# Nozzle turning station for a revolver placement head

**Who needs it**
- A builder of surface-mount placement machines. Its revolver heads pick up parts at random angles; this station turns each nozzle to the placing angle.
- 1,000 a year, on a yearly call-off.

**What it must do**
- Move in to the friction wheel of a nozzle sleeve, turn it, move out, and report that it is clear.
- Move in or out within 30 ms, 10,000 times an hour, docked a fifth of the time.
- Drive the wheel's rim at 1.5 m/s, with 0.7 N continuously and 1 N at peaks. The nozzle carries parts up to 2 g.
- Reach the angle within 0.1°, read from the sleeve's 180-line glass disk. The head's amplifier evaluates the signal.
- Survive docking where a sleeve is missing.

**What it fits** (mm: x right, y back, z up from the station's datum corner)
- Two M3 screws from above, entering 4.5 below z 20, at x 12.7, y 15.9 and x 37.1, y 4.1.
- Friction wheel: top at x 24.7, z -2.8, in the plane y -1.7.
- Glass disk: passes at y 23.3, rim at z 1.
- Segments pass below, up to z 2 between y 6 and 19, x 17 to 33.
- Segment brake: when docked, it must face a round end of 4 radius that does not turn, at y -3 to -4, lowest point z -1.
- Card-edge socket, 2 x 5 at 2.54 pitch, for a 1.6 board: centre x 25.1, board front y 19.5, board end z 26.3. The socket reaches down to z 18 over x 18 to 32.7, y 12 to 26.

**Limits**
- 70 long, 60 deep with leads, 30 high when clear; 125 g.
- 24 V. Amplifiers and controls stay in the head.
- Dry factory air; no grease on the friction wheel.
- The friction face must be replaceable from the front.

**Price**
- Under €400 delivered.

## Design

**What the friction wheel asks for**

The station has two jobs: press a soft driven rim onto the sleeve's wheel, and get out of the way within 30 ms. The turning force fixes the pressing force. With dry polyurethane at a friction coefficient of 0.56, a peak of 1 N needs 1.8 N of pressure. The stroke only has to clear the wheel, so I take 2.8 mm. At 10,000 dockings an hour, everything that bends must stay below its fatigue limit, and I want no lead to bend at all.

**What moves, and what stays still**

The obvious layout puts the friction rim on the motor's shaft and swings the motor. It fails on room: a motor 39 mm long behind the wheel plane would cross the glass disk at y 23.3. Its leads would also flex at every stroke. So the motor stays in the frame and an O-ring drives a small pulley on a lever. The O-ring stands 0.3 mm proud of the pulley's flanges, so it is both belt and friction face. A toothed belt would need a separate tyre. The O-ring goes on from the front, as service asks.

The lever's pivot, the drive motor and the pulley lie nearly in line. The pulley centres are 21.2 mm apart when clear and 21.5 mm when docked, so the belt needs no tensioner.

The disk's rim also limits the motors. With axes 10 mm above the foot, a 17 mm tachometer clears the rim by 0.5 mm.

**Turning**

The drive motor gives 2.5 mNm at 6,000 rpm. With a rim of 5.8 mm radius straight on its shaft, that is 0.43 N, too little. The belt runs at radii of 2.6 and 5.3 mm, a ratio of 2.04. At 90% efficiency the rim gets 2.5 x 2.04 x 0.9 / 5.8 = 0.79 N. Its speed is 6,000 / 2.04 = 2,940 rpm, or 1.79 m/s. I estimate that the belt slips at 1.3 N, which leaves 1.3 x 5.3 / 5.8 = 1.19 N at the rim.

The pulley runs on a shielded 683 bearing, because an oiled plain bush beside a dry friction face is asking for slip. Its axle, the driver, carries the round end for the segment's brake. Two flats on its tail stop it turning in the lever.

**Swinging in**

A solenoid is cheap, but its pull rises as the gap closes, just where I want a gentle touch. A small motor's torque follows its current. Straight on the pivot, 4.2 mNm gives only 0.13 N at the pulley, 32.6 mm out. A gearhead would add length, play and cost. Instead the lever's far end carries five teeth of a 189-tooth sector, driven by an 18-tooth pinion: 10.5 to 1 for the price of a few hobbed teeth.

The motor presses with 0.34 A, or 8.7 mNm. That makes 8.7 x 10.5 x 0.9 = 82 mNm at the pivot and 2.5 N at the wheel. The belt's pull and the drive's reaction take some of it; I estimate 1.8 N is left. Docked a fifth of the time, the pressing current averages 0.34 x √0.2 = 0.15 A r.m.s.; the strokes and the holding bring the whole cycle close to the rated 0.17 A. The winding's heat must therefore be worked out before release. At stall the pulley presses with 3.3 N.

Nothing regulates the swing's speed, so the lever arrives with a blow, which I estimate at 13 N on the teeth. I therefore split the lever. The pulley's block hangs on a leaf 1 mm high and 3.5 mm thick, freed from the toothed arm by a 0.4 mm slit. The leaf gives as the pulley lands; at a little over 3 N, by estimate, the slit closes and the arm supports it. Pressing at stall bends the leaf's root by 3.3 N x 22 mm on a 3.5 x 1 section, about 125 MPa. The blow is worse. I estimate a stress swing near 310 MPa against a fatigue limit of 375 MPa, so the swing-in current must stay at 0.17 A.

A lug on the toothed arm makes both stops in a notch of the housing, so the motor's blow at the stops bypasses the leaf. The inner stop is at 7°, two degrees past docking, and catches the lever when a sleeve is missing.

**Materials and making at 1,000 a year**

The housing is milled from 6061 and anodised. A die-casting tool would have only 1,000 parts a year to pay for it, and the bores would still need reaming. Both motor pilots and the pivot are reamed in one set-up, because the pinion's 51.75 mm centre distance depends on two of them.

The lever is 42CrMo4 bought at 30 HRC, so no later quench can bend the leaf. Its teeth are hobbed while it is stiff; the slit comes afterwards. Wire erosion would cut a finer slit, but slitting saws do it on the mill, which serves the price.

The lever turns on a hardened 2 mm pin in two bronze bushes. Ball bearings gain little over a 5° swing. The pinion is hardened; pulleys, hub and driver are turned from bar.

**Getting a 10 mm pinion past the motor screws**

A pinion 10 mm across cannot pass the feed motor's 7 mm pilot bore, and in place it half covers the heads of the motor's screws. So a 6.8 mm hub goes on the shaft first, passes through the bore and leaves the screws free. The pinion is screwed to it last, in mesh. The drive pulley is 5.6 mm across and passes its 6 mm pilot bore already fixed to the shaft.

**Sensing and leads**

An inductive switch looks at the back of the pulley block across 0.5 mm. The block's top is set back 1.2 mm, so the switch is free when docked. A saddle-shaped ring clamps its barrel without a set screw's point load. The optical fork straddles the disk and is located by two pegs.

Motors, tachometer and switch are soldered to a passive board whose tongue is the card edge. The scanner has its own socket. No lead crosses a moving joint.

**Assembly and service**

Bushes first, then both motors with hub and drive pulley fitted, then switch and ring. The lever goes in complete with pin, pulley and driver, and is held by a shim and an E-clip. Pinion, O-ring, scanner and board follow. Bushes and teeth get a film of lithium grease, renewed at service; the O-ring stays dry.

**Check against the brief**

- Size: met, 63 x 54 x 26.3 mm with leads, within 70 x 60 x 30.
- Mass: 110 g by estimate, under 125 g; to be weighed.
- Rim speed: met, 1.79 m/s for 1.5.
- Rim force: the drive gives 0.79 N continuously and 1.19 N at peak. The wheel's grip needs friction coefficients of 0.39 and 0.56; to be tested. Less grip would call for a stronger feed motor.
- Stroke time: about 10 ms inward by estimate; both strokes are to be tested.
- Life at 10,000 dockings an hour: to be tested. The lever's fatigue margin is the weakest point; the blow behind it must first be measured.
- Clear signal: provided, but the block's edge crosses the switch's face during the stroke, so the signal may come before the outer stop. The switching point is to be tested; if early, the block's step must sit lower.
- Angle of 0.1°: to be tested. One disk line is 2°, so the head's amplifier must divide it by 20.
- Missing sleeve: the stop is there; its endurance is to be tested.
- Interfaces: met. Docked, the O-ring reaches z -2.83 (wheel -2.8) and the driver z -1.03 (brake -1). The relief at z 2.7 clears the segments, the notch at z 17.6 the socket. 24 V: met, except for the scanner, which takes 5 V from the head's amplifier through its own socket; the buyer has yet to agree to that supply. The left M3 thread breaks into the feed motor's pocket from 3.8 mm down; the screw still clears the can by 0.4 mm.
- Friction face: met, the O-ring changes from the front. No grease on the wheel: not shown. The bearing's shields don't seal, so a run must show whether grease creeps out.
- Price: not costed; motors, scanner and milled parts need quotes before release. The sector in place of a gearhead, the O-ring's double duty, the sawn slit and the passive board serve it.

design.py (build123d, millimetres) builds the pieces and their assembly, and ends with product, the parts list, where each made piece names the folder of its shop programs. Its other words: bodies: what moves as one, the first standing still; joins: how the copies of a body hold; joints: a tree, each at 0 in the pose drawn; stops: copies that meet at the end of a range; loops: pins that close a linkage; couples: gears, screws, belts and cables; cables: drawn only; order: each copy with the way it comes from, and how far; show: about six seconds of the product at work; stands: false if it is held, hung or bolted down; mounted: what a wall, door or bench holds; along: threaded on before the wire is fixed; part_of: the larger machine; in_place: wound, tied or threaded where it sits; yearly: how many are made in a year; spec: the ratings, loads, sizes and flows of such a product; turn: leaves its place by turning; drives: what moves each axis; tools: tool points with their payload. Part 1 of 2:

FILE: design.py
"""Nozzle turning station of a revolver placement head.

A feed motor swings the toothed lever in, until the O-ring on the lever's pulley meets the
friction wheel of a nozzle sleeve; a motor with tachometer then runs the O-ring and turns the nozzle.
X runs right from the housing's left face, Y back from its front face, Z up from its foot.
"""
from math import acos, asin, atan2, cos, degrees, dist, hypot, pi, radians, sin, sqrt, tan

from build123d import *


# Threads: pitch, tap drill, clearance hole
M16, M2, M3 = 1.6, 2, 3
PITCH = {M16: 0.35, M2: 0.4, M3: 0.5}
TAP_DRILL = {M16: 1.25, M2: 1.6, M3: 2.5}
CLEAR = {M16: 1.8, M2: 2.2}
LEAD_IN, REAM_STOCK = 0.2, 0.15
PRESS = 0.02
RUNNING, SLIDING = 0.03, 0.01

# Gearing and axes
MODULE, PRESSURE_ANGLE, BACKLASH = 0.5, 20, 0.03
PINION_TEETH, SECTOR_TEETH = 18, 189
SWING_RATIO = SECTOR_TEETH / PINION_TEETH
AXIS_Z, FEED_X, DRIVE_X = 10, 4.8, 45
PIVOT_X = FEED_X + MODULE * (PINION_TEETH + SECTOR_TEETH) / 2
LEVER_REST = -6.2  # lean of the lever's straight edges when it is swung out
SWING = 5  # docking stroke
SWING_END = 7  # inner stop, met only when no sleeve is there

# Housing
LENGTH, HEIGHT, DEPTH = 51, 20, 19.5
NOSE = 8  # the right end runs out at 45 degrees above and below
EDGE_BREAK = 0.15
CHANNEL_X, CHANNEL_DEPTH = (20.4, 32), 8
ARCH_X, ARCH_HEIGHT, ARCH_R = (14.7, 35), 8, 3.3
RELIEF_HEIGHT, RELIEF_R = 2.7, 2.2
NOTCH_X, NOTCH_Y, NOTCH_Z, NOTCH_R = (17.7, 33), 9.1, 17.6, 2.5
STEP_X, STEP_Y = 40.7, 12.2
RECESS_WIDTH, RECESS_DEPTH, RECESS_FOOT, RECESS_R = 13.6, 1.2, 7.2, 2.2  # clears the board's solder joints
MOUNT_HOLES = [(12.7, 15.9), (37.1, 4.1)]  # two M3 for the head's encoder housing
MOUNT_THREAD, MOUNT_DRILL, MOUNT_SINK = 4.8, 5.6, 3.4  # for screws that enter 4.5 deep; the left thread grazes the motor's pocket, but ends above its can
WALL = 2.5  # in front of both motors
MOTOR_GAP = 0.3  # on the diameter of the motor pockets
DRIVE_PILOT, PILOT_L, MOTOR_PCD = 6, 1, 10  # face of 15 to 18 mm coreless motors: H7 pilot, M1.6 on a 10 circle
FEED_PILOT = 7  # the pinion's hub passes through it
FEED_SCREWS, DRIVE_SCREWS = (90, 330), (0, 120, 240)
SEAT_D, SEAT_DEPTH = 3.2, 1.6  # counterbores of the motor screws
HUB_RECESS_D = 7.8  # as deep as the screws' counterbores
PULLEY_ROOM = 0.6  # round the belt pulley's hub and behind it, at the channel's left corner: the pulley swings on a little past the outer stop
STOP_NOTCH_DEPTH, STOP_NOTCH_R, STOP_NOTCH_RUN = 1.6, 1.3, 1.7  # behind the lever's arm; it runs on past the lug for its round corners

# Motors
FEED_D, FEED_CAN_D, FEED_L, FEED_FLANGE_D, FEED_SHOULDER = 17.5, 16, 24, 14.2, 1.9  # a front shield that is wider than the can
FEED_SHIELD_L = 8
FEED_SHAFT, FEED_SHAFT_L, FEED_FLAT, COLLAR_D, COLLAR_T = 2, 5.8, 0.8, 3, 0.3  # the hub stops on the shaft's collar
DRIVE_D, DRIVE_FRONT_L, TACHO_D, DRIVE_L = 15, 15.5, 17, 39
DRIVE_SHAFT, DRIVE_SHAFT_L, SHAFT_FLAT, FLAT_L, SHAFT_TIP = 1.49, 8.5, 0.65, 2, 0.2
FACE_THREAD = 2.6
WINDOW_Y, WINDOW_WIDTH, WINDOW_FLOOR = (25.8, 29.4), 5.8, 7.4  # where the motor's leads leave the tachometer's can
WINDOW_ANGLES = (70, 180)
TAG_W, TAG_T, TAG_L, TAG_APART = 1.4, 0.3, 1.8, 8  # rear solder tags
FEED_RATED, FEED_PEAK, DRIVE_RATED, DRIVE_PEAK, DRIVE_RPM = 0.0042, 0.0115, 0.0025, 0.0065, 6000
EFFICIENCY = 0.9
BELT_GRIP = 1.3  # newtons at which the belt slips, with 1.1 N in each strand

# Toothed lever: origin on the pivot at the housing's front face, Z toward the front
ARM_BACK, SECTOR_BACK, ARM_FRONT, LEAF_FRONT = 0.6, 1.2, 2.2, 4.1
BOSS_FRONT, BLOCK_FRONT, BLOCK_BACK = -0.6, -1.3, -4
HUB_RIGHT, HUB_BOTTOM, HUB_SHOULDER, HUB_HEEL, HUB_R, CORNER_R = 2.3, -1.7, 2.7, -2.25, 3.5, 0.3
KINK_X, SLOPE = -12, 10.3
ARM_TOP, LEAF_TOP, LEAF = 7.85, 5.1, 1
SLIT = 0.4
SHORT_SAW, LONG_SAW, SAW_NECK, NECK_ROOM = 8, 12, 3, 0.3
SAW_OFF = SAW_NECK / 2 + NECK_ROOM
SAW_FRONT, SAW_BACK, SAW_RIB = ARM_FRONT + SAW_OFF, ARM_BACK - SAW_OFF, BLOCK_FRONT - SAW_OFF
# each leg of the slit: its slope, its saw, and the strokes from and to along it from the kink, with the level of the saw's axis;
# the strokes from the front and from behind overlap by 0.5 or more at the kink and at the leaf's tip
SLIT_LEGS = [(0, SHORT_SAW, [(2.8, 3.8, SAW_FRONT), (2.8, 3.8, SAW_BACK)]),
             (SLOPE, LONG_SAW, [(-5.1, -17.6, SAW_FRONT), (-5.1, -6, SAW_BACK), (-17.6, -18.6, SAW_RIB)])]
RELIEF_HOLE_AT, RELIEF_HOLE_D = (-5.2, LEAF_TOP + SLIT / 2), 1.4
RIB_X = (-34.2, -29.2)
DIP_AT, DIP_R = (-38.3, 4.2), 2.65
LOBE_AT, LOBE_R = (-38.2, -0.7), 2.05
SECTOR_TOP, SECTOR_NECK, SECTOR_FOOT, SECTOR_INNER, SECTOR_R = 2.5, -1.2, -6.3, -45.25, 3.9
SECTOR_END, SECTOR_HEEL = -5, -46.2
SECTOR_STEP_X = -40  # the sector's back is thinned beyond the neck, which takes the docking blow at full thickness
SECTOR_GAPS = (-2, 5)  # tooth spaces, counted from the lever's axis; five whole teeth stand between them
AXLE_AT = (sum(RIB_X) / 2, -7.7)
BOSS_D = 4.2
TARGET_STEP = 1.2  # the block's top is set back beyond the switch's range, so the switch is free from 4 degrees on
WING_X, WING_Y = -35.7, (-2.1, -0.8)
LUG_X, LUG_LEVELS = (-24.9, -21.9), (LEAF_TOP + SLIT + 0.1, ARM_TOP - 0.45)  # behind the toothed arm; it makes both stops
ROOT_R = 0.5  # at the roots of rib, lug and block, which every stroke bends to and fro
INSIDE_R, TIP_R = 0.8, 0.55  # the end mills' radii at the foot of the lobe, at the wing and at the leaf's tip
KEY_WIDTH, KEY_LENGTH, KEY_DEPTH = 2.5, 3.6, 1.5  # seat in the boss for the driver's tail

# Pivot
PIN_D, PIN_PROUD, PIN_TAIL = 2, 0.2, 0.9
BUSH_D, BUSH_L, BUSH_FLANGE_D = 3, 3, 3.8
SHIM_D, SHIM_T, END_PLAY = 4, 0.2, 0.05  # the shim is chosen to give this play
CLIP_GROOVE, CLIP_D, CLIP_T = 1.5, 4, 0.4  # groove for DIN 6799 1.5

# Pinion and hub
PINION_FRONT, PINION_WIDTH, PINION_SCREW_R = 3.7, 2.4, 2.3
PINION_SCREW_ANGLE = -20  # from a tooth
HUB_D, HUB_WIDTH, HUB_SET_ANGLE = 6.8, 2.4, PINION_SCREW_ANGLE + 90  # it turns between the motor's screws, and has a set screw on the shaft's flat
HUB_SET_THREAD, HUB_SET_DRILL = 3.2, 3.8
HUB_CHAMFER, HUB_CHAMFER_ANGLE = 1, 30  # on the hub's rear edge, where it passes the heads of the motor's screws

# Belt drive
BELT_Y = -1.65
CORD, GROOVE_R, GROOVE_DEPTH = 1, 0.55, 0.7
PULLEY_D, PULLEY_WIDTH, PULLEY_HUB_D, PULLEY_LIP_D, PULLEY_LIP = 11, 1.7, 8.4, 6.3, 0.4
BEARING_BORE, BEARING_RING, BEARING_D, BEARING_WIDTH = 3, 4.3, 7, 3  # seats for bearing 683-2Z
SMALL_D, SMALL_FRONT, SMALL_BACK, SMALL_CHAMFER, SMALL_BORE, SMALL_MOUTH = 5.6, 4.4, -1.4, 0.4, 1.5, 2.1  # the bore is drilled, not reamed: the set screw takes up its play
SMALL_HUB_D, SET_SCREW_Z, SET_SCREW_L = 5.3, -0.1, 2  # inside the pilot bore
SET_SCREW_ANGLE, SET_THREAD, SET_DRILL = -90, 3, 3.55
DRIVER_D, DRIVER_FLATS, DRIVER_T, DRIVER_BOSS = 8, 5, 1.1, 0.5
JOURNAL_L, TAIL_D, TAIL_FLATS, TAIL_L = BEARING_WIDTH - 0.1, 2.85, KEY_WIDTH - 2 * RUNNING, 1.4

# Conversion board: the tongue fits a 2 x 5 card-edge socket of 2.54 pitch
BOARD_X, BOARD_T, BOARD_FOOT, BOARD_SHOULDER, BOARD_TOP = 25.1, 1.6, 7.4, 17, 26.3
FINGERS, FINGER_PITCH, FINGER_WIDTH = 5, 2.54, 1.5
TONGUE_WIDTH = FINGERS * FINGER_PITCH
BOARD_WIDTH, BOARD_R, EAR_X, EAR_R = 15, 0.5, 8.7, 2.7
EAR_Z = BOARD_SHOULDER - EAR_R
UPPER_PADS_Z, LOWER_PADS_Z, PAD_HOLE = 14, 8.7, 0.7
SWITCH_PAD_R, SWITCH_PAD_ANGLES = 1.05, {2: 180, 3: 60, 4: 300}  # by finger, round the switch's axis
INNER_PAD_X, BEVEL, BEVEL_ANGLE = 2.9, 0.5, 45
REAR_THREAD, REAR_DRILL = 4, 4.7

# Proximity switch and its locking ring
SWITCH_X, SWITCH_Z, SWITCH_D, SWITCH_L, SWITCH_GAP = 24.8, 12.8, 3, 12, 0.5
SWITCH_BORE, LEAD_HOLE = 3, 2.2  # the switch's tail stands on the step between them
LOCK_AT, LOCK_BORE, LOCK_FLOOR, LOCK_THREAD, LOCK_DRILL = (21.6, 13.1), 6, 12.6, 4.2, 5
RING_D, RING_HEIGHT = 5.9, 2.8

# Optical scanner: a fork for the segment's glass disk, whose rim passes 1 above the foot and 0.5 under the tachometer
SCANNER_WIDTH, SCANNER_HEIGHT, SCANNER_DEPTH, SCANNER_FLANGE = 7, 7, 9, 2.7
SCANNER_SCREW_X, SCANNER_PEG_X, SCANNER_SCREW_Z = 5.7, 8.7, 5
PEG_D, PEG_L, PEG_REAM, PEG_DRILL = 2, 2.5, 3, 3.7
DISK_SLOT_Y, DISK_SLOT, DISK_SLOT_TOP = 3.8, 2, 1.4
BEAMS, BEAM_D, BEAM_PITCH, BEAM_Z = 5, 0.4, 0.8, 0.45

# Slotted screws: thread, length, head diameter, head height, slot width
MOTOR_SCREW = (M16, 3, 3, 1.1, 0.45)
PINION_SCREW = (M16, 4, 2.5, 0.9, 0.4)
AXLE_SCREW = (M16, 8, 3, 1.1, 0.45)
REAR_SCREW = (M2, 5, 3.8, 1.4, 0.6)
LONG_SCREW = (M2, 6, 3.8, 1.4, 0.6)

# The blue lead from the motor's terminal: place and heading; the sleeve's diameter at the first five
BLUE_LEAD = [((46.8, 27.9, 19.2), (0.05, 0.9, 0.42)), ((46.6, 31.7, 21.2), (-0.35, 0.7, 0.62)), ((45.1, 32.8, 22.9), (-0.73, 0, 0.68)),
             ((43.1, 31.7, 24.3), (-0.58, -0.75, 0.3)), ((41.3, 28.4, 24.1), (-0.48, -0.76, -0.44)), ((38.7, 26.5, 21.4), (-0.65, -0.22, -0.73)),
             ((35.8, 25.8, 18.1), (-0.75, -0.15, -0.6))]
SLEEVE_DS, SLEEVE_BORE, TERMINAL_L = (3, 2.4, 1.8, 1.8, 1.9), 1.1, 1.4
MOTOR_LEAD, THIN_LEAD = 0.9, 0.55
CAPACITOR, CAPACITOR_Y, CAPACITOR_ANGLE = (2.6, 0.9, 2.4), 26.3, 79
CAPACITOR_WIRE, CAPACITOR_LEADS = 0.3, [(-0.3, 1), (0.9, 3.1)]  # place and reach: to the blue lead's post, and to the can


def turned(point, angle):
    c, s = cos(radians(angle)), sin(radians(angle))
    return (point[0] * c - point[1] * s, point[0] * s + point[1] * c)


def polar(radius, angle, centre=(0, 0)):
    x, y = turned((radius, 0), angle)
    return (centre[0] + x, centre[1] + y)


def on_housing(point, swing=0):
    """A point of the lever, on the housing's front face."""
    x, z = turned(point, LEVER_REST + swing)
    return (PIVOT_X + x, AXIS_Z + z)


FEED_AT, DRIVE_AT, PIVOT_AT = (FEED_X, AXIS_Z), (DRIVE_X, AXIS_Z), (PIVOT_X, AXIS_Z)
PULLEY_AT = on_housing(AXLE_AT)
PULLEY_RELIEF_D, PULLEY_RELIEF_DEPTH = PULLEY_HUB_D + 2 * PULLEY_ROOM, PULLEY_LIP - BOSS_FRONT + PULLEY_ROOM
MOTOR_SCREWS_AT = [polar(MOTOR_PCD / 2, a, FEED_AT) for a in FEED_SCREWS] + [polar(MOTOR_PCD / 2, a, DRIVE_AT) for a in DRIVE_SCREWS]
BOARD_SCREWS_AT = [(BOARD_X + side * EAR_X, EAR_Z) for side in (-1, 1)]
SCANNER_SCREWS_AT = [(BOARD_X + side * SCANNER_SCREW_X, SCANNER_SCREW_Z) for side in (-1, 1)]
SCANNER_PEGS_AT = [(BOARD_X + side * SCANNER_PEG_X, SCANNER_SCREW_Z) for side in (-1, 1)]
RECESS_X = (BOARD_X - RECESS_WIDTH / 2, BOARD_X + RECESS_WIDTH / 2)
TACHO_RELIEF_Y = WALL + DRIVE_FRONT_L - 0.5
SECTOR_TIP = MODULE * (SECTOR_TEETH + 2) / 2
PINION_D = MODULE * (PINION_TEETH + 2)
PINION_REST = -(LEVER_REST + 3.5 * 360 / SECTOR_TEETH) * SWING_RATIO  # a tooth stands in the sector's lowest space
PINION_SCREWS_AT = [polar(PINION_SCREW_R, PINION_SCREW_ANGLE + a) for a in (0, 180)]
BIG_PITCH_R = PULLEY_D / 2 - GROOVE_DEPTH + CORD / 2
SMALL_PITCH_R = SMALL_D / 2 - GROOVE_DEPTH + CORD / 2
BELT_RATIO = BIG_PITCH_R / SMALL_PITCH_R
BEARING_FRONT = BOSS_FRONT + BEARING_WIDTH
HUB_FRONT = WALL + PINION_FRONT - PINION_WIDTH  # from the motor's face
CLIP_Y = STEP_Y + ARM_BACK + SHIM_T + END_PLAY
PIN_END = -(CLIP_Y + CLIP_T + PIN_TAIL)
SWITCH_FACE_Y = SWITCH_GAP - BLOCK_BACK
SWITCH_TAIL_Y = SWITCH_FACE_Y + SWITCH_L
SADDLE_X = SWITCH_X - LOCK_AT[0]
FINGER_X = [(k - (FINGERS - 1) / 2) * FINGER_PITCH for k in range(FINGERS)]
MOTOR_PADS = {0: (FINGER_X[0], UPPER_PADS_Z), 1: (-INNER_PAD_X, UPPER_PADS_Z), 3: (INNER_PAD_X, UPPER_PADS_Z), 4: (FINGER_X[4], UPPER_PADS_Z)}
TACHO_PADS = {k: (FINGER_X[k], LOWER_PADS_Z) for k in (0, 1)}
SWITCH_PADS = {k: polar(SWITCH_PAD_R, angle, (BOARD_X - SWITCH_X, SWITCH_Z)) for k, angle in SWITCH_PAD_ANGLES.items()}
UP = (Align.CENTER, Align.CENTER, Align.MIN)
DOWN = (Align.CENTER, Align.CENTER, Align.MAX)


def front(y):
    """The plane at depth y, seen from the front."""
    return Plane.XZ.offset(-y)


def half_section(points):
    """Half of a round piece's section, from (radius, height) corners."""
    with BuildSketch(Plane.XZ) as section:
        Polygon(*points, align=None)
    return section.sketch


def bush_section(bore, outside, z0, z1):
    return half_section([(bore / 2, z0), (outside / 2, z0), (outside / 2, z1), (bore / 2, z1)])


def tapped_hole(d, thread, drill):
    """A tapped hole that goes down from z = 0, with the drill's point under it."""
    core = TAP_DRILL[d] / 2
    with BuildPart() as hole:
        revolve(half_section([(0, 0), (d / 2, 0), (d / 2, -thread), (core, -thread), (core, -drill), (0, -drill - core * tan(radians(20)))]), Axis.Z)
    return hole.part


def reamed_hole(d, ream, drill):
    """A blind hole that goes down from z = 0, with a lead-in; under the reamed part it stays as drilled."""
    core = (d - REAM_STOCK) / 2
    with BuildPart() as hole:
        revolve(half_section([(0, 0), (d / 2 + LEAD_IN, 0), (d / 2, -LEAD_IN), (d / 2, -ream), (core, -ream), (core, -drill), (0, -drill - core * tan(radians(20)))]), Axis.Z)
    return hole.part


def corner(sketch, point):
    return sketch.vertices().sort_by_distance(point)[0]


def tooth_space(teeth):
    """One involute tooth space on the X axis, open past the tips."""
    alpha, pitch_r = radians(PRESSURE_ANGLE), MODULE * teeth / 2
    base_r, root_r, out_r = pitch_r * cos(alpha), pitch_r - 1.25 * MODULE, pitch_r + 1.1 * MODULE

    def half_angle(r):
        roll = acos(min(base_r / r, 1))
        return degrees((pi * MODULE / 2 + BACKLASH) / (2 * pitch_r) - (tan(alpha) - alpha) + tan(roll) - roll)

    start_r = max(base_r, root_r)
    radii = [start_r + (out_r - start_r) * k / 5 for k in range(6)]
    with BuildSketch() as space:
        with BuildLine():
            for side in (1, -1):
                flank = [polar(r, side * half_angle(r)) for r in radii]
                Spline(*flank)
                Line(flank[-1], (out_r + MODULE, 0))
                if root_r < base_r:
                    Line(polar(root_r, side * half_angle(root_r)), flank[0])
            ThreePointArc(polar(root_r, half_angle(root_r)), (root_r, 0), polar(root_r, -half_angle(root_r)))
        make_face()
    return space.sketch


# ---------------------------------------------------------------- housing

def housing_outline():
    with BuildSketch() as outline:
        Polygon((0, 0), (LENGTH, 0), (LENGTH + NOSE, NOSE), (LENGTH + NOSE, HEIGHT - NOSE), (LENGTH, HEIGHT), (0, HEIGHT), align=None)
    return outline.sketch


def open_pocket(xs, floor, mouth, radius):
    """A pocket between two walls, rounded where they meet its floor and open at its mouth."""
    with BuildSketch() as pocket:
        with Locations((xs[0], min(floor, mouth))):
            Rectangle(xs[1] - xs[0], abs(mouth - floor), align=Align.MIN)
        fillet([corner(pocket, (x, floor)) for x in xs], radius)
    return pocket.sketch


def stop_notch():
    """Open to the channel: the lever's lug lies flat on its roof when swung out, and on its floor at the inner stop."""
    xs = (RIB_X[1], LUG_X[1] + STOP_NOTCH_RUN)
    floor = [on_housing(lever_edge(LUG_LEVELS[0], x), SWING_END) for x in xs]
    roof = [on_housing(lever_edge(LUG_LEVELS[1], x)) for x in xs]
    with BuildSketch() as notch:
        Polygon(*floor, *roof[::-1], align=None)
        fillet([corner(notch, p) for p in (floor[1], roof[1])], STOP_NOTCH_R)
    return notch.sketch


def make_housing():
    outline, stops = housing_outline(), stop_notch()
    arch = open_pocket(ARCH_X, ARCH_HEIGHT, -1, ARCH_R)
    relief = open_pocket(ARCH_X, RELIEF_HEIGHT, -1, RELIEF_R)
    notch = open_pocket(NOTCH_X, NOTCH_Y, DEPTH + 1, NOTCH_R)
    recess = open_pocket(RECESS_X, RECESS_FOOT, HEIGHT, RECESS_R)
    with BuildPart() as housing:
        extrude(front(0) * outline, -DEPTH)
        chamfer(housing.edges().group_by(Axis.Y)[0], EDGE_BREAK)
        # channel for the lever's block, arch and relief for the passing segment, notch for the lever's stops
        with Locations((CHANNEL_X[0], 0, 0)):
            Box(CHANNEL_X[1] - CHANNEL_X[0], CHANNEL_DEPTH, HEIGHT, align=Align.MIN, mode=Mode.SUBTRACT)
        extrude(front(0) * arch, -CHANNEL_DEPTH, mode=Mode.SUBTRACT)
        extrude(front(0) * relief, -DEPTH, mode=Mode.SUBTRACT)
        extrude(front(0) * stops, -STOP_NOTCH_DEPTH, mode=Mode.SUBTRACT)
        # room for the belt pulley's hub
        with Locations(front(0) * Pos(PULLEY_AT)):
            Hole(PULLEY_RELIEF_D / 2, PULLEY_RELIEF_DEPTH)
        # notch for the head's socket, step at the pivot, recess under the board
        extrude(Plane.XY.offset(NOTCH_Z) * notch, HEIGHT, dir=(0, 0, 1), mode=Mode.SUBTRACT)
        with Locations((STEP_X, STEP_Y, 0)):
            Box(LENGTH, DEPTH, HEIGHT, align=Align.MIN, mode=Mode.SUBTRACT)
        extrude(front(DEPTH) * recess, RECESS_DEPTH, mode=Mode.SUBTRACT)
        # motor pockets from behind
        for at, d, y in ((FEED_AT, FEED_D, WALL), (DRIVE_AT, DRIVE_D, WALL), (DRIVE_AT, TACHO_D, TACHO_RELIEF_Y)):
            with Locations(front(y) * Pos(at)):
                Cylinder((d + MOTOR_GAP) / 2, DEPTH, align=DOWN, mode=Mode.SUBTRACT)
        # pilots, screw seats, pivot and switch from the front
        with Locations(front(0) * Pos(FEED_AT)):
            CounterBoreHole(FEED_PILOT / 2, HUB_RECESS_D / 2, SEAT_DEPTH, WALL)
        with Locations(front(0) * Pos(DRIVE_AT)):
            CounterSinkHole(DRIVE_PILOT / 2, DRIVE_PILOT / 2 + LEAD_IN, WALL, 90)
        with Locations(*[front(0) * Pos(at) for at in MOTOR_SCREWS_AT]):
            CounterBoreHole(CLEAR[M16] / 2, SEAT_D / 2, SEAT_DEPTH, WALL)
        with Locations(from_front(PIVOT_AT, 0), from_behind(PIVOT_AT, STEP_Y)):
            CounterSinkHole(BUSH_D / 2, BUSH_D / 2 + LEAD_IN, STEP_Y, 90)
        with Locations(from_front((SWITCH_X, SWITCH_Z), CHANNEL_DEPTH)):
            CounterSinkHole(SWITCH_BORE / 2, SWITCH_BORE / 2 + LEAD_IN, SWITCH_TAIL_Y - CHANNEL_DEPTH, 90)
        with Locations(from_behind((SWITCH_X, SWITCH_Z), DEPTH - RECESS_DEPTH)):
            CounterSinkHole(LEAD_HOLE / 2, LEAD_HOLE / 2 + 2 * LEAD_IN, DEPTH - SWITCH_TAIL_Y, 90)
        with Locations((*LOCK_AT, NOTCH_Z)):
            CounterSinkHole(LOCK_BORE / 2, LOCK_BORE / 2 + LEAD_IN, NOTCH_Z - LOCK_FLOOR, 90)
        # threads, and the holes for the scanner's pegs
        for at in MOUNT_HOLES:
            add(Pos(*at, HEIGHT) * tapped_hole(M3, MOUNT_THREAD, MOUNT_DRILL), mode=Mode.SUBTRACT)
            with Locations((*at, HEIGHT)):
                CounterSinkHole(M3 / 2, MOUNT_SINK / 2, MOUNT_THREAD / 2, 90)
        add(Pos(*LOCK_AT, LOCK_FLOOR) * tapped_hole(M2, LOCK_THREAD, LOCK_DRILL), mode=Mode.SUBTRACT)
        for at in BOARD_SCREWS_AT + SCANNER_SCREWS_AT:
            add(from_behind(at, DEPTH) * tapped_hole(M2, REAR_THREAD, REAR_DRILL), mode=Mode.SUBTRACT)
        for at in SCANNER_PEGS_AT:
            add(from_behind(at, DEPTH) * reamed_hole(PEG_D, PEG_REAM, PEG_DRILL), mode=Mode.SUBTRACT)
    return housing.part


# ---------------------------------------------------------------- toothed lever

def lever_kink(level):
    """Where one of the lever's long edges, level near the pivot, begins to slope."""
    return (KINK_X - (level - LEAF_TOP) * tan(radians(SLOPE / 2)), level)


def lever_edge(level, x):
    """The point at x on that edge."""
    return (x, level - max(lever_kink(level)[0] - x, 0) * tan(radians(SLOPE)))


def lever_outline():
    """The lever seen from the front, before slit and teeth are cut."""
    under, leaf_under = LEAF_TOP + SLIT, LEAF_TOP - LEAF
    throat_x = LOBE_AT[0] + LOBE_R
    throat_r = (lever_edge(under, throat_x)[1] - LOBE_AT[1]) / tan(radians(45 - SLOPE / 2))
    throat_end = (RIB_X[0], LOBE_AT[1] + sqrt(throat_r**2 - (throat_x + throat_r - RIB_X[0]) ** 2))
    lobe_start = (LOBE_AT[0] - sqrt(LOBE_R**2 - (SECTOR_NECK - LOBE_AT[1]) ** 2), SECTOR_NECK)
    on_tip = lambda y: (-sqrt(SECTOR_TIP**2 - y**2), y)
    hub = [(HUB_HEEL, HUB_BOTTOM), (HUB_RIGHT, HUB_BOTTOM), (HUB_RIGHT, HUB_SHOULDER), (HUB_RIGHT + HUB_SHOULDER - ARM_TOP, ARM_TOP)]
    hub_root = (HUB_HEEL + HUB_BOTTOM - leaf_under, leaf_under)
    with BuildSketch() as outline:
        with BuildLine():
            Polyline(throat_end, lever_edge(leaf_under, RIB_X[0]), lever_kink(leaf_under), hub_root, *hub,
                     lever_kink(ARM_TOP), lever_edge(ARM_TOP, DIP_AT[0]), (DIP_AT[0], SECTOR_TOP), on_tip(SECTOR_TOP))
            ThreePointArc(on_tip(SECTOR_TOP), on_tip(0), on_tip(SECTOR_END))
            Polyline(on_tip(SECTOR_END), (SECTOR_HEEL, SECTOR_FOOT), (SECTOR_INNER, SECTOR_FOOT), (SECTOR_INNER, SECTOR_NECK), lobe_start)
            ThreePointArc(lobe_start, polar(LOBE_R, -90, LOBE_AT), (throat_x, LOBE_AT[1]))
            RadiusArc((throat_x, LOBE_AT[1]), throat_end, throat_r)
        make_face()
        with Locations(DIP_AT):
            Circle(DIP_R, mode=Mode.SUBTRACT)
        fillet(corner(outline, hub_root), HUB_R)
        fillet(corner(outline, (SECTOR_INNER, SECTOR_NECK)), SECTOR_R)
        fillet(corner(outline, lobe_start), INSIDE_R)
        fillet(corner(outline, throat_end), TIP_R)
        fillet([corner(outline, p) for p in hub], CORNER_R)
    return outline.sketch


def leaf_outline():
    """Leaf and hub, which stand out in front of the toothed arm."""
    outline = lever_outline()
    with BuildSketch() as leaf:
        add(outline)
        Polygon(lever_edge(LEAF_TOP, RIB_X[0]), (RIB_X[0], SECTOR_FOOT), (HUB_RIGHT + 1, SECTOR_FOOT), (HUB_RIGHT + 1, LEAF_TOP), lever_kink(LEAF_TOP),
                align=None, mode=Mode.INTERSECT)
    return leaf.sketch


def strip_outline(xs, levels):
    """The part of the lever's slope between two of its long edges."""
    with BuildSketch() as strip:
        Polygon(*[lever_edge(levels[0], x) for x in xs], *[lever_edge(levels[1], x) for x in xs[::-1]], align=None)
    return strip.sketch


def with_roots(xs):
    return (xs[0] - ROOT_R, xs[1] + ROOT_R)


def rib_outline():
    """The rib behind arm and leaf, with its roots."""
    return strip_outline(with_roots(RIB_X), (LEAF_TOP - LEAF, ARM_TOP))


def lug_outline():
    """The lug stands on the driven arm, so the motor's blow at either stop doesn't pass through the leaf."""
    return strip_outline(with_roots(LUG_X), LUG_LEVELS)


def rooted_rib(xs, outline):
    """Rib or lug: its two ends run into the arm's back with a radius, and its sides follow the outline."""
    with BuildPart() as rib:
        with BuildSketch(Plane.XZ):
            with Locations((sum(xs) / 2, ARM_BACK)):
                Rectangle(xs[1] - xs[0], ARM_BACK - BLOCK_FRONT, align=(Align.CENTER, Align.MAX))
                Rectangle(xs[1] - xs[0] + 2 * ROOT_R, ROOT_R, align=(Align.CENTER, Align.MAX))
            with Locations(*[(x, ARM_BACK - ROOT_R) for x in with_roots(xs)]):
                Circle(ROOT_R, mode=Mode.SUBTRACT)
        extrude(amount=-ARM_TOP)
        extrude(Plane.XY.offset(BLOCK_FRONT) * outline, ARM_BACK - BLOCK_FRONT, dir=(0, 0, 1), mode=Mode.INTERSECT)
    return rib.part


def block_outline():
    """The block that hangs from the leaf and carries the pulley."""
    roots, tips = ([(x, y) for y in WING_Y] for x in (RIB_X[0], WING_X))
    eye = [polar((RIB_X[1] - RIB_X[0]) / 2, angle, AXLE_AT) for angle in (-180, -90, 0)]
    with BuildSketch() as block:
        with BuildLine():
            Polyline(eye[2], *[lever_edge(LEAF_TOP, x) for x in RIB_X[::-1]], roots[1], tips[1], tips[0], roots[0], eye[0])
            ThreePointArc(*eye)
        make_face()
        fillet([corner(block, p) for p in roots], INSIDE_R)
    return block.sketch


def key_outline():
    with BuildSketch() as key:
        with Locations(AXLE_AT):
            SlotOverall(KEY_LENGTH, KEY_WIDTH, rotation=90)
    return key.sketch


def make_toothed_lever():
    outline, leaf, rib, block, space = lever_outline(), leaf_outline(), rib_outline(), block_outline(), tooth_space(SECTOR_TEETH)
    ribs, key = [rooted_rib(RIB_X, outline), rooted_rib(LUG_X, lug_outline())], key_outline()
    with BuildPart() as lever:
        extrude(Plane.XY.offset(ARM_BACK) * outline, ARM_FRONT - ARM_BACK, dir=(0, 0, 1))
        extrude(Plane.XY.offset(ARM_FRONT) * leaf, LEAF_FRONT - ARM_FRONT, dir=(0, 0, 1))
        add(ribs)
        extrude(Plane.XY.offset(BLOCK_BACK) * block, BLOCK_FRONT - BLOCK_BACK, dir=(0, 0, 1))
        fillet(lever.edges().sort_by_distance((*lever_edge(LEAF_TOP - LEAF, AXLE_AT[0]), BLOCK_FRONT))[0], ROOT_R)
        extrude(Plane.XY.offset(BLOCK_BACK) * rib, TARGET_STEP, dir=(0, 0, 1), mode=Mode.SUBTRACT)
        with Locations((*AXLE_AT, BLOCK_FRONT)):
            Cylinder(BOSS_D / 2, BOSS_FRONT - BLOCK_FRONT, align=UP)
        # the sector is thinner than the arm
        with Locations((SECTOR_STEP_X, 0, SECTOR_BACK)):
            Box(SECTOR_TIP, SECTOR_TIP, SECTOR_BACK, align=(Align.MAX, Align.CENTER, Align.MAX), mode=Mode.SUBTRACT)
        # the slit frees the leaf, which softens the docking blow
        for slope, saw, strokes in SLIT_LEGS:
            for start, end, level in strokes:
                with BuildSketch(Plane(origin=(KINK_X, LEAF_TOP, level), x_dir=polar(1, slope), z_dir=polar(1, slope + 90))):
                    SlotCenterPoint(((start + end) / 2, 0), (end, 0), saw)
                extrude(amount=SLIT, mode=Mode.SUBTRACT)
        with Locations((*RELIEF_HOLE_AT, LEAF_FRONT)):
            Hole(RELIEF_HOLE_D / 2)
        with Locations((0, 0, LEAF_FRONT)):
            CounterSinkHole(PIN_D / 2, PIN_D / 2 + LEAD_IN / 2, counter_sink_angle=90)
        extrude(Plane.XY.offset(BOSS_FRONT) * key, KEY_DEPTH, dir=(0, 0, -1), mode=Mode.SUBTRACT)
        with Locations((*AXLE_AT, BOSS_FRONT)):
            Hole(CLEAR[M16] / 2)
        for k in range(*SECTOR_GAPS):
            extrude(Rot(0, 0, 180 + (k + 0.5) * 360 / SECTOR_TEETH) * space, ARM_FRONT, dir=(0, 0, 1), mode=Mode.SUBTRACT)
    return lever.part


def make_lever_pin():
    seat, journal, groove, top = (PIN_D + PRESS) / 2, (PIN_D - RUNNING) / 2, CLIP_GROOVE / 2, LEAF_FRONT + PIN_PROUD
    near, far = -(CLIP_Y - END_PLAY), -(CLIP_Y + CLIP_T + END_PLAY)
    with BuildPart() as pin:
        revolve(half_section([(0, top), (seat - LEAD_IN / 2, top), (seat, top - LEAD_IN / 2), (seat, ARM_BACK + LEAD_IN), (journal, ARM_BACK),
                              (journal, near), (groove, near), (groove, far), (journal, far),
                              (journal, PIN_END + LEAD_IN), (journal - LEAD_IN, PIN_END), (0, PIN_END)]), Axis.Z)
    return pin.part


def make_pivot_bush():
    with BuildPart() as bush:
        Cylinder(BUSH_FLANGE_D / 2, ARM_BACK, align=UP)
        Cylinder((BUSH_D + PRESS) / 2, BUSH_L, align=DOWN)
        chamfer(bush.edges().group_by(Axis.Z)[0], LEAD_IN)
        with Locations((0, 0, ARM_BACK)):
            CounterSinkHole(PIN_D / 2, PIN_D / 2 + LEAD_IN, counter_sink_angle=90)
    return bush.part


# ---------------------------------------------------------------- pinion

def make_pinion():
    space = tooth_space(PINION_TEETH)
    with BuildPart() as pinion:
        with BuildSketch():
            Circle(PINION_D / 2)
            with PolarLocations(0, PINION_TEETH, start_angle=180 / PINION_TEETH):
                add(space, mode=Mode.SUBTRACT)
            with Locations(*PINION_SCREWS_AT):
                Circle(CLEAR[M16] / 2, mode=Mode.SUBTRACT)
        extrude(amount=PINION_WIDTH)
        with Locations((0, 0, PINION_WIDTH)):
            CounterSinkHole(FEED_SHAFT / 2, FEED_SHAFT / 2 + LEAD_IN / 2, counter_sink_angle=90)
    return pinion.part


def make_pinion_hub():
    set_hole = tapped_hole(M16, HUB_SET_THREAD, HUB_SET_DRILL)
    with BuildPart() as hub:
        Cylinder(HUB_D / 2, HUB_WIDTH, align=DOWN)
        chamfer(hub.edges().group_by(Axis.Z)[-1], LEAD_IN / 2)
        chamfer(hub.edges().group_by(Axis.Z)[0], HUB_CHAMFER, angle=HUB_CHAMFER_ANGLE, reference=hub.faces().filter_by(GeomType.CYLINDER)[0])
        with Locations(Plane.XY.offset(-HUB_WIDTH).rotated((180, 0, 0))):
            CounterSinkHole(FEED_SHAFT / 2, FEED_SHAFT / 2 + LEAD_IN / 2, counter_sink_angle=90)
        with Locations(*PINION_SCREWS_AT):
            Hole(M16 / 2)
        add(Rot(0, 0, HUB_SET_ANGLE) * Pos(HUB_D / 2, 0, -HUB_WIDTH / 2) * Rot(0, 90, 0) * set_hole, mode=Mode.SUBTRACT)
    return hub.part


# ---------------------------------------------------------------- belt drive

def groove_section(rim_d):
    """The O-ring's groove in a rim, round at the floor."""
    centre = rim_d / 2 - GROOVE_DEPTH + GROOVE_R
    with BuildSketch(Plane.XZ) as groove:
        with Locations((centre + GROOVE_R, -BELT_Y)):
            SlotCenterToCenter(2 * GROOVE_R, 2 * GROOVE_R)
    return groove.sketch


def make_belt_pulley():
    face, back, hub_back = -BELT_Y + PULLEY_WIDTH / 2, -BELT_Y - PULLEY_WIDTH / 2, BOSS_FRONT - PULLEY_LIP
    bore = (BEARING_D - PRESS / 2) / 2
    body = half_section([(bore, BOSS_FRONT), (bore, face - LEAD_IN), (bore + LEAD_IN, face), (PULLEY_D / 2, face), (PULLEY_D / 2, back),
                         (PULLEY_HUB_D / 2, back), (PULLEY_HUB_D / 2, hub_back), (PULLEY_LIP_D / 2, hub_back), (PULLEY_LIP_D / 2, BOSS_FRONT)])
    groove = groove_section(PULLEY_D)
    with BuildPart() as pulley:
        revolve(body, Axis.Z)
        revolve(groove, Axis.Z, mode=Mode.SUBTRACT)
    return pulley.part


def make_drive_pulley():
    rim, bore, flange = SMALL_D / 2, SMALL_BORE / 2, -BELT_Y - PULLEY_WIDTH / 2
    body = half_section([(bore, SMALL_BACK), (SMALL_HUB_D / 2, SMALL_BACK), (SMALL_HUB_D / 2, flange), (rim, flange), (rim, SMALL_FRONT - SMALL_CHAMFER),
                         (rim - SMALL_CHAMFER, SMALL_FRONT), (SMALL_MOUTH / 2, SMALL_FRONT), (bore, SMALL_FRONT - SMALL_MOUTH / 2 + bore)])
    groove, set_hole = groove_section(SMALL_D), tapped_hole(M16, SET_THREAD, SET_DRILL)
    with BuildPart() as pulley:
        revolve(body, Axis.Z)
        revolve(groove, Axis.Z, mode=Mode.SUBTRACT)
        add(Plane.YZ.offset(SMALL_HUB_D / 2) * Pos(0, SET_SCREW_Z) * set_hole, mode=Mode.SUBTRACT)
    return pulley.part


def make_driver():
    """Head and axle of the belt pulley in one. The flats of its tail key it in the lever's block, so that the head's round end stands toward
    the segment's brake; a screw from behind draws it onto the bearing's inner ring. The brake belongs to the segment"""
    with BuildPart() as driver:
        with BuildSketch(Plane.XY.offset(-JOURNAL_L)):
            Circle(TAIL_D / 2)
        extrude(amount=-TAIL_L)
        chamfer(driver.edges().group_by(Axis.Z)[0], LEAD_IN)
        Box(TAIL_FLATS, TAIL_D, JOURNAL_L + TAIL_L, align=DOWN, mode=Mode.INTERSECT)
        Cylinder((BEARING_BORE - SLIDING) / 2, JOURNAL_L, align=DOWN)
        Cylinder(BOSS_D / 2, DRIVER_BOSS, align=UP)
        with BuildSketch(Plane.XY.offset(DRIVER_BOSS)):
            Circle(DRIVER_D / 2)
            Rectangle(DRIVER_FLATS, 2 * DRIVER_D, mode=Mode.INTERSECT)
        extrude(amount=DRIVER_T)
        Hole(M16 / 2)
    return driver.part


def make_o_ring():
    """As fitted: round the drive pulley at the origin and the belt pulley on +X."""
    apart = dist(DRIVE_AT, PULLEY_AT)
    leave = 90 + degrees(asin((BIG_PITCH_R - SMALL_PITCH_R) / apart))
    small = [polar(SMALL_PITCH_R, a) for a in (leave, 180, -leave)]
    big = [polar(BIG_PITCH_R, a, (apart, 0)) for a in (-leave, 0, leave)]
    with BuildPart() as ring:
        with BuildLine() as path:
            Line(big[2], small[0])
            ThreePointArc(*small)
            Line(small[2], big[0])
            ThreePointArc(*big)
        with BuildSketch(Plane(origin=big[2], z_dir=Vector(small[0]) - Vector(big[2]))):
            Circle(CORD / 2)
        sweep(path=path.wire())
    return ring.part


def make_bearing_inner_ring():
    with BuildPart() as ring:
        revolve(bush_section(BEARING_BORE, BEARING_RING, 0, BEARING_WIDTH), Axis.Z)
        chamfer(ring.edges().filter_by(GeomType.CIRCLE).group_by(SortBy.RADIUS)[0], 0.1)
    return ring.part


def make_bearing_outer_ring():
    shield_d, sunk = 6.1, 0.3
    with BuildPart() as ring:
        revolve(bush_section(shield_d, BEARING_D, 0, BEARING_WIDTH), Axis.Z)
        chamfer(ring.edges().filter_by(GeomType.CIRCLE).group_by(SortBy.RADIUS)[-1], 0.1)
        revolve(bush_section(BEARING_RING + 0.1, shield_d, sunk, BEARING_WIDTH - sunk), Axis.Z)
    return ring.part


# ---------------------------------------------------------------- motors

def bell(winding_r, z0, z1, gap):
    """A coreless winding that is open at z0, with its carrier disc and commutator at z1; with a gap, the room in which it turns."""
    way = 1 if z1 > z0 else -1
    inner, outer, commutator = winding_r - 0.35 - gap, winding_r + 0.35 + gap, 1.8 + gap
    mouth, disc, back, end = z0 - way * gap, z1 - way * (1.2 + gap), z1 + way * gap, z1 + way * (2.5 + gap)
    return half_section([(0, disc), (inner, disc), (inner, mouth), (outer, mouth), (outer, back), (commutator, back), (commutator, end), (0, end)])


FEED_BELLS = [(6.4, -3.5, -20)]
DRIVE_BELLS = [(5.7, -3.5, -19), (6.4, -36.5, -28)]  # motor, tachometer


def motor_can(steps, bells, pilot, shaft, screws):
    """The front face on z = 0, the pilot above it. Can, magnets, bearings and brush cap are one solid"""
    length, spigot = -steps[-1][1], (pilot - RUNNING) / 2
    body = half_section([(0, PILOT_L), (spigot - LEAD_IN, PILOT_L), (spigot, PILOT_L - LEAD_IN), (spigot, 0), *steps, (0, -length)])
    rooms = [bell(*b, 0.2) for b in bells]
    with BuildPart() as can:
        revolve(body, Axis.Z)
        for room in rooms:
            revolve(room, Axis.Z, mode=Mode.SUBTRACT)
        Cylinder((shaft + RUNNING) / 2, 3 * length, mode=Mode.SUBTRACT)
        with Locations(*[polar(MOTOR_PCD / 2, a) for a in screws]):
            Hole(M16 / 2, FACE_THREAD)
        with Locations(*[(side * TAG_APART / 2, 0, -length) for side in (-1, 1)]):
            Box(TAG_W, TAG_T, TAG_L, align=DOWN)
    return can.part


def motor_rotor(bells, shaft, reach, length, flat, flat_z):
    """The shaft has a flat on +X for a set screw."""
    windings = [bell(*b, 0) for b in bells]
    with BuildPart() as rotor:
        with Locations((0, 0, reach)):
            Cylinder(shaft / 2, reach + length, align=DOWN)
        chamfer(rotor.edges().group_by(Axis.Z)[-1], SHAFT_TIP)
        with Locations((flat, 0, flat_z)):
            Box(shaft, shaft, FLAT_L, align=(Align.MIN, Align.CENTER, Align.CENTER), mode=Mode.SUBTRACT)
        for winding in windings:
            revolve(winding, Axis.Z)
    return rotor.part


def make_feed_motor():
    rim, can, flange = FEED_D / 2, FEED_CAN_D / 2, FEED_FLANGE_D / 2
    steps = [(flange, 0), (flange, -0.4), (rim, -FEED_SHOULDER), (rim, -FEED_SHIELD_L), (can, -FEED_SHIELD_L), (can, 0.3 - FEED_L), (can - 0.3, -FEED_L)]
    return motor_can(steps, FEED_BELLS, FEED_PILOT, FEED_SHAFT, FEED_SCREWS)


def make_feed_rotor():
    plain = motor_rotor(FEED_BELLS, FEED_SHAFT - SLIDING, FEED_SHAFT_L, FEED_L, FEED_FLAT, HUB_FRONT - HUB_WIDTH / 2)
    with BuildPart() as rotor:
        add(plain)
        with Locations((0, 0, HUB_FRONT - HUB_WIDTH)):
            Cylinder(COLLAR_D / 2, COLLAR_T, align=DOWN)
    return rotor.part


def make_drive_motor():
    can, tacho = DRIVE_D / 2, TACHO_D / 2
    steps = [(can - 0.2, 0), (can, -0.2), (can, -DRIVE_FRONT_L), (tacho - 0.1, -DRIVE_FRONT_L), (tacho, -DRIVE_FRONT_L - 0.1), (tacho, 0.3 - DRIVE_L), (tacho - 0.3, -DRIVE_L)]
    plain = motor_can(steps, DRIVE_BELLS, DRIVE_PILOT, DRIVE_SHAFT, DRIVE_SCREWS)
    terminal = from_front(DRIVE_AT, WALL).inverse() * Location(Plane(origin=BLUE_LEAD[0][0], z_dir=BLUE_LEAD[0][1]))
    with BuildPart() as motor:
        add(plain)
        for angle in WINDOW_ANGLES:
            with Locations(Rot(0, 0, angle) * Pos(WINDOW_FLOOR, 0, WALL - sum(WINDOW_Y) / 2)):
                Box(tacho, WINDOW_WIDTH, WINDOW_Y[1] - WINDOW_Y[0], align=(Align.MIN, Align.CENTER, Align.CENTER), mode=Mode.SUBTRACT)
        # the blue lead's terminal stands on a post in the upper window, the black lead's lies in the side window
        with Locations(terminal * Pos(0, 0, -SLEEVE_BORE / 2 - 0.1)):
            Cylinder(SLEEVE_BORE / 2, TERMINAL_L + SLEEVE_BORE / 2, align=UP)
        with Locations(Plane(origin=(terminal * Pos(0, 0, -0.4)).position, z_dir=(0, 1, 0))):
            Cylinder(0.25, TACHO_D / 2 - WINDOW_FLOOR + 1.5, align=DOWN)
        with Locations((-WINDOW_FLOOR, 0, WALL - sum(WINDOW_Y) / 2)):
            Box(2 * TAG_T, TAG_L, TAG_W)
    return motor.part


def make_drive_rotor():
    return motor_rotor(DRIVE_BELLS, DRIVE_SHAFT, DRIVE_SHAFT_L, DRIVE_L, SHAFT_FLAT, WALL + SET_SCREW_Z)


def make_capacitor():
    with BuildPart() as capacitor:
        Box(*CAPACITOR, align=UP)
        fillet(capacitor.edges().filter_by(Axis.Z) + capacitor.edges().group_by(Axis.Z)[-1], 0.4)
        for x, reach in CAPACITOR_LEADS:
            with Locations(Plane.XZ * Pos(x, CAPACITOR_WIRE)):
                Cylinder(CAPACITOR_WIRE / 2, reach, align=UP)
    return capacitor.part


def make_sleeve():
    places, headings = zip(*BLUE_LEAD[:len(SLEEVE_DS)])
    line = Spline(*places, tangents=headings)
    with BuildPart() as sleeve:
        for at, heading, d in zip(places, headings, SLEEVE_DS):
            with BuildSketch(Plane(origin=at, z_dir=heading)):
                Circle(d / 2)
        sweep(path=line, multisection=True)
        with BuildSketch(Plane(origin=places[0], z_dir=headings[0])):
            Circle(SLEEVE_BORE / 2)
        sweep(path=line, mode=Mode.SUBTRACT)
    return sleeve.part


# ---------------------------------------------------------------- board and sensors

def board_outline():
    """Seen from behind: X from the tongue's middle, Y from the housing's foot."""
    half, ear_foot, tongue = BOARD_WIDTH / 2, EAR_Z - EAR_R, TONGUE_WIDTH / 2
    with BuildSketch() as outline:
        with Locations((0, BOARD_FOOT)):
            Rectangle(BOARD_WIDTH, EAR_Z - BOARD_FOOT, align=(Align.CENTER, Align.MIN))
        with Locations((0, EAR_Z)):
            SlotCenterToCenter(2 * EAR_X, 2 * EAR_R)
            Rectangle(TONGUE_WIDTH, BOARD_TOP - EAR_Z, align=(Align.CENTER, Align.MIN))
        fillet([corner(outline, (side * x, y)) for side in (-1, 1) for x, y in ((half, BOARD_FOOT), (half, ear_foot), (tongue, BOARD_SHOULDER))], BOARD_R)
    return outline.sketch

def make_conversion_board():
    outline = board_outline()
    with BuildPart() as board:
        extrude(outline, BOARD_T, dir=(0, 0, 1))
        # the tongue's end is bevelled on both faces
        with BuildSketch(Plane.YZ):
            for face, way in ((0, 1), (BOARD_T, -1)):
                Polygon(*[(BOARD_TOP - BEVEL, face), (BOARD_TOP, face), (BOARD_TOP, face + way * BEVEL * tan(radians(BEVEL_ANGLE)))][::way], align=None)
        extrude(amount=TONGUE_WIDTH, both=True, mode=Mode.SUBTRACT)
        with Locations(*[(side * EAR_X, EAR_Z, BOARD_T) for side in (-1, 1)]):
            Hole(CLEAR[M2] / 2)
    return board.part


def make_proximity_switch():
    with BuildPart() as switch:
        Cylinder((SWITCH_D - RUNNING) / 2, SWITCH_L, align=DOWN)
        chamfer(switch.edges().filter_by(GeomType.CIRCLE), LEAD_IN / 2)
    return switch.part


def make_locking_ring():
    """Its saddle lies on a quarter of the switch's barrel; the screw is tightened to 0.06 N m."""
    with BuildPart() as ring:
        Cylinder(RING_D / 2, RING_HEIGHT, align=UP)
        chamfer(ring.edges().group_by(Axis.Z)[0], LEAD_IN)
        Hole(CLEAR[M2] / 2)
        with Locations(Plane.XZ * Pos(SADDLE_X, 0)):
            Cylinder(SWITCH_D / 2, RING_D, mode=Mode.SUBTRACT)
    return ring.part


def make_optical_scanner():
    """Seen from behind, in an aluminium body with two locating pegs."""
    with BuildPart() as scanner:
        Box(SCANNER_WIDTH, SCANNER_HEIGHT, SCANNER_DEPTH, align=(Align.CENTER, Align.MIN, Align.MIN))
        chamfer(scanner.edges().group_by(Axis.Z)[-1], 0.3)
        with BuildSketch():
            with Locations((0, SCANNER_SCREW_Z)):
                SlotCenterToCenter(2 * SCANNER_PEG_X, 2 * (SCANNER_HEIGHT - SCANNER_SCREW_Z))
                with GridLocations(2 * SCANNER_SCREW_X, 0, 2, 1):
                    Circle(CLEAR[M2] / 2, mode=Mode.SUBTRACT)
        extrude(amount=SCANNER_FLANGE)
        with Locations((0, SCANNER_SCREW_Z)), GridLocations(2 * SCANNER_PEG_X, 0, 2, 1):
            Cylinder((PEG_D - PRESS) / 2, PEG_L, align=DOWN)
        chamfer(scanner.edges().group_by(Axis.Z)[0], LEAD_IN)
        with Locations((0, 0, DISK_SLOT_Y)):
            Box(SCANNER_WIDTH, DISK_SLOT_TOP, DISK_SLOT, align=(Align.CENTER, Align.MIN, Align.CENTER), mode=Mode.SUBTRACT)
        with Locations((0, BEAM_Z, DISK_SLOT_Y)), GridLocations(BEAM_PITCH, 0, BEAMS, 1):
            Cylinder(BEAM_D / 2, DISK_SLOT + 0.6, mode=Mode.SUBTRACT)
        # keyed socket for the cable of the head's track amplifier
        with BuildSketch(Plane.XY.offset(SCANNER_DEPTH)):
            with Locations((0, SCANNER_SCREW_Z - 0.4)):
                Rectangle(3.6, 2.4)
                with Locations((0, 1.3)):
                    Rectangle(1, 0.6)
        extrude(amount=-3, mode=Mode.SUBTRACT)
    return scanner.part


# ---------------------------------------------------------------- standard parts

def slotted_screw(thread, length, head_d, head, slot):
    with BuildPart() as screw:
        Cylinder(head_d / 2, head, align=UP)
        fillet(screw.edges().group_by(Axis.Z)[-1], 0.12)
        with Locations((0, 0, head)):
            Box(2 * head_d, slot, head, mode=Mode.SUBTRACT)
        Cylinder(thread / 2, length, align=DOWN)
        chamfer(screw.edges().group_by(Axis.Z)[0], 0.6 * PITCH[thread])
    return screw.part


def make_motor_screw():
    return slotted_screw(*MOTOR_SCREW)


def make_pinion_screw():
    return slotted_screw(*PINION_SCREW)


def make_axle_screw():
    return slotted_screw(*AXLE_SCREW)


def make_board_screw():
    return slotted_screw(*REAR_SCREW)


def make_sensor_screw():
    return slotted_screw(*LONG_SCREW)


def make_set_screw():
    with BuildPart() as screw:
        Cylinder(M16 / 2, SET_SCREW_L, align=DOWN)
        chamfer(screw.edges().group_by(Axis.Z)[0], 0.19)
        with BuildSketch():
            RegularPolygon(0.35, 6, major_radius=False)
        extrude(amount=-0.78, mode=Mode.SUBTRACT)
    return screw.part


def make_shim():
    with BuildPart() as shim:
        revolve(bush_section(PIN_D, SHIM_D, 0, SHIM_T), Axis.Z)
    return shim.part


def make_e_clip():
    with BuildPart() as clip:
        with BuildSketch():
            Circle(CLIP_D / 2)
            Circle(CLIP_GROOVE / 2, mode=Mode.SUBTRACT)
            Polygon((0, -0.64), (0, 0.64), (-0.9, 0.64), (-CLIP_D / 2, 1.1), (-CLIP_D / 2, -1.1), (-0.9, -0.64), align=None, mode=Mode.SUBTRACT)
        extrude(amount=CLIP_T)
    return clip.part


# ---------------------------------------------------------------- assembly

def from_front(at, y, angle=0):
    """A place on a level axis at depth y, with Z toward the front."""
    return front(y) * Pos(at) * Rot(0, 0, angle)


def from_behind(at, y, angle=0):
    return Location(Plane(origin=(at[0], y, at[1]), x_dir=(-1, 0, 0), z_dir=(0, 1, 0))) * Rot(0, 0, angle)


if __name__ == "__main__":
    bush, motor_screw, pinion_screw = make_pivot_bush(), make_motor_screw(), make_pinion_screw()
    board_screw, sensor_screw, set_screw = make_board_screw(), make_sensor_screw(), make_set_screw()
    lever = from_front(PIVOT_AT, 0, LEVER_REST)
    axle = lever * Pos(AXLE_AT)
    pinion = from_front(FEED_AT, PINION_WIDTH - PINION_FRONT, PINION_REST)
    small = from_front(DRIVE_AT, 0, SET_SCREW_ANGLE)
    belt_angle = degrees(atan2(PULLEY_AT[1] - AXIS_Z, PULLEY_AT[0] - DRIVE_X))
    motor_slots, pinion_slots = (-28, 40, 55, 20, -5), (82, 62)
    window = from_front(DRIVE_AT, CAPACITOR_Y, WINDOW_ANGLES[0]) * Pos(WINDOW_FLOOR, WINDOW_FLOOR * tan(radians(CAPACITOR_ANGLE - WINDOW_ANGLES[0])))

    assembly = Compound(children=[
        Location() * make_housing(),  # Housing-1
        from_front(PIVOT_AT, 0) * bush,  # Pivot bush-1
        from_behind(PIVOT_AT, STEP_Y) * bush,  # Pivot bush-2
        from_front(FEED_AT, WALL) * make_feed_motor(),  # Feed motor-1
        from_front(FEED_AT, WALL, PINION_REST + HUB_SET_ANGLE) * make_feed_rotor(),  # Feed rotor-1
        from_front(DRIVE_AT, WALL) * make_drive_motor(),  # Drive motor-1
        from_front(DRIVE_AT, WALL, SET_SCREW_ANGLE) * make_drive_rotor(),  # Drive rotor-1
        *[from_front(at, SEAT_DEPTH, slot) * motor_screw for at, slot in zip(MOTOR_SCREWS_AT[:2], motor_slots)],  # Feed motor screw
        *[from_front(at, SEAT_DEPTH, slot) * motor_screw for at, slot in zip(MOTOR_SCREWS_AT[2:], motor_slots[2:])],  # Drive motor screw
        pinion * make_pinion_hub(),  # Pinion hub-1
        pinion * make_pinion(),  # Pinion-1
        *[pinion * Pos(*at, PINION_WIDTH) * Rot(0, 0, slot - PINION_REST) * pinion_screw for at, slot in zip(PINION_SCREWS_AT, pinion_slots)],  # Pinion screw
        lever * make_toothed_lever(),  # Toothed lever-1
        lever * make_lever_pin(),  # Lever pin-1
        from_behind(PIVOT_AT, CLIP_Y - SHIM_T) * make_shim(),  # Shim-1
        from_behind(PIVOT_AT, CLIP_Y, 180) * make_e_clip(),  # E-clip-1
        axle * Pos(0, 0, BOSS_FRONT) * make_bearing_inner_ring(),  # Bearing inner ring-1
        axle * Pos(0, 0, BOSS_FRONT) * make_bearing_outer_ring(),  # Bearing outer ring-1
        axle * make_belt_pulley(),  # Belt pulley-1
        axle * Pos(0, 0, BEARING_FRONT) * make_driver(),  # Driver-1
        axle * Pos(0, 0, BLOCK_BACK) * Rot(180, 0, 0) * make_axle_screw(),  # Axle screw-1
        small * make_drive_pulley(),  # Drive pulley-1
        small * Pos(SHAFT_FLAT + SET_SCREW_L, 0, SET_SCREW_Z) * Rot(0, 90, 0) * set_screw,  # Set screw-1
        pinion * Rot(0, 0, HUB_SET_ANGLE) * Pos(FEED_FLAT + SET_SCREW_L, 0, -HUB_WIDTH / 2) * Rot(0, 90, 0) * set_screw,  # Set screw-2
        from_front(DRIVE_AT, BELT_Y, belt_angle) * make_o_ring(),  # O-ring-1
        from_front((SWITCH_X, SWITCH_Z), SWITCH_FACE_Y) * make_proximity_switch(),  # Proximity switch-1
        Location((*LOCK_AT, SWITCH_Z)) * make_locking_ring(),  # Locking ring-1
        Location((*LOCK_AT, SWITCH_Z + RING_HEIGHT)) * sensor_screw,  # Sensor screw-1
        from_behind((BOARD_X, 0), DEPTH) * make_optical_scanner(),  # Optical scanner-1
        *[from_behind(at, DEPTH + SCANNER_FLANGE) * sensor_screw for at in SCANNER_SCREWS_AT],  # Sensor screw
        from_behind((BOARD_X, 0), DEPTH) * make_conversion_board(),  # Conversion board-1
        *[from_behind(at, DEPTH + BOARD_T) * board_screw for at in BOARD_SCREWS_AT],  # Board screw
        window * Rot(0, 90, 0) * Rot(0, 0, 90) * make_capacitor(),  # Capacitor-1
        Location() * make_sleeve(),  # Sleeve-1
    ])


def place(at, y):
    return [at[0], y, at[1]]


def thread(male, d, start, end):
    return {"male": male, "d": d, "pitch": PITCH[d], "from": list(start), "to": list(end)}


def screw_entry(name, size, finish, grams):
    return {"bought": f"{name} M{size[0]} x {size[1]}", "material": "steel", "finish": finish, "grams": grams, "threads": [thread(True, size[0], (0, 0, 0), (0, 0, -size[1]))]}


def face_threads(angles):
    return [thread(False, M16, (*polar(MOTOR_PCD / 2, a), 0), (*polar(MOTOR_PCD / 2, a), -FACE_THREAD)) for a in angles]


def copies(name, *numbers):
    return [f"{name}-{n}" for n in numbers]


def put(names, way, travel):
    return {"put": [n if n[-1].isdigit() or n[0] == "@" else n + "-1" for n in names], "from": list(way), "travel": travel}


def lead(d, colour, *points):
    return {"d": d, "finish": colour + " plastic", "through": [["frame", list(at), list(Vector(heading).normalized())] for at, heading in points]}


def pad(at):
    """A solder pad on the back of the board."""
    return (BOARD_X - at[0], DEPTH + BOARD_T, at[1])


def tag(at, length, side):
    return (at[0] + side * TAG_APART / 2, WALL + length + TAG_L, at[1])


def switch_lead(colour, finger):
    """Out of the switch's tail and into its pad from the front, so that it is soldered on the back of the fitted board."""
    x, z = polar(0.4, 180 - SWITCH_PAD_ANGLES[finger], (SWITCH_X, SWITCH_Z))
    end_x, _, end_z = pad(SWITCH_PADS[finger])
    return lead(THIN_LEAD, colour, ((x, SWITCH_TAIL_Y, z), BEHIND), ((end_x, DEPTH, end_z), BEHIND))


FRONT, BEHIND, ABOVE = (0, -1, 0), (0, 1, 0), (0, 0, 1)
FEED_MOTOR = "coreless DC motor 16 x 24 with front shield 17.5, shaft 2 with flat, 24 V, 4.2 mNm, 11.5 mNm at stall"
DRIVE_MOTOR = "coreless DC motor with tachometer 17 x 39, shaft 1.5 in ball bearings, 24 V, 2.5 mNm, 6.5 mNm at stall"

product = {
    "name": "Nozzle turning station of a revolver placement head",
    "yearly": 1000,  # an estimate: two on each head, two heads on each of some 250 machines
    "part_of": "revolver placement head",
    "stands": False,
    "mounted": ["Housing-1"],
    "pieces": {
        "Housing": {"folder": "housing", "material": "aluminium 6061-T6", "finish": "#b9ae8a anodised aluminium"},
        "Toothed lever": {"folder": "toothed_lever", "material": "alloy steel 42CrMo4", "finish": "#585a62 blackened steel"},  # hardened and tempered as sold, 30 HRC
        "Lever pin": {"folder": "lever_pin", "material": "bearing steel 100Cr6", "finish": "steel"},
        "Pivot bush": {"folder": "pivot_bush", "material": "phosphor bronze", "finish": "bronze"},
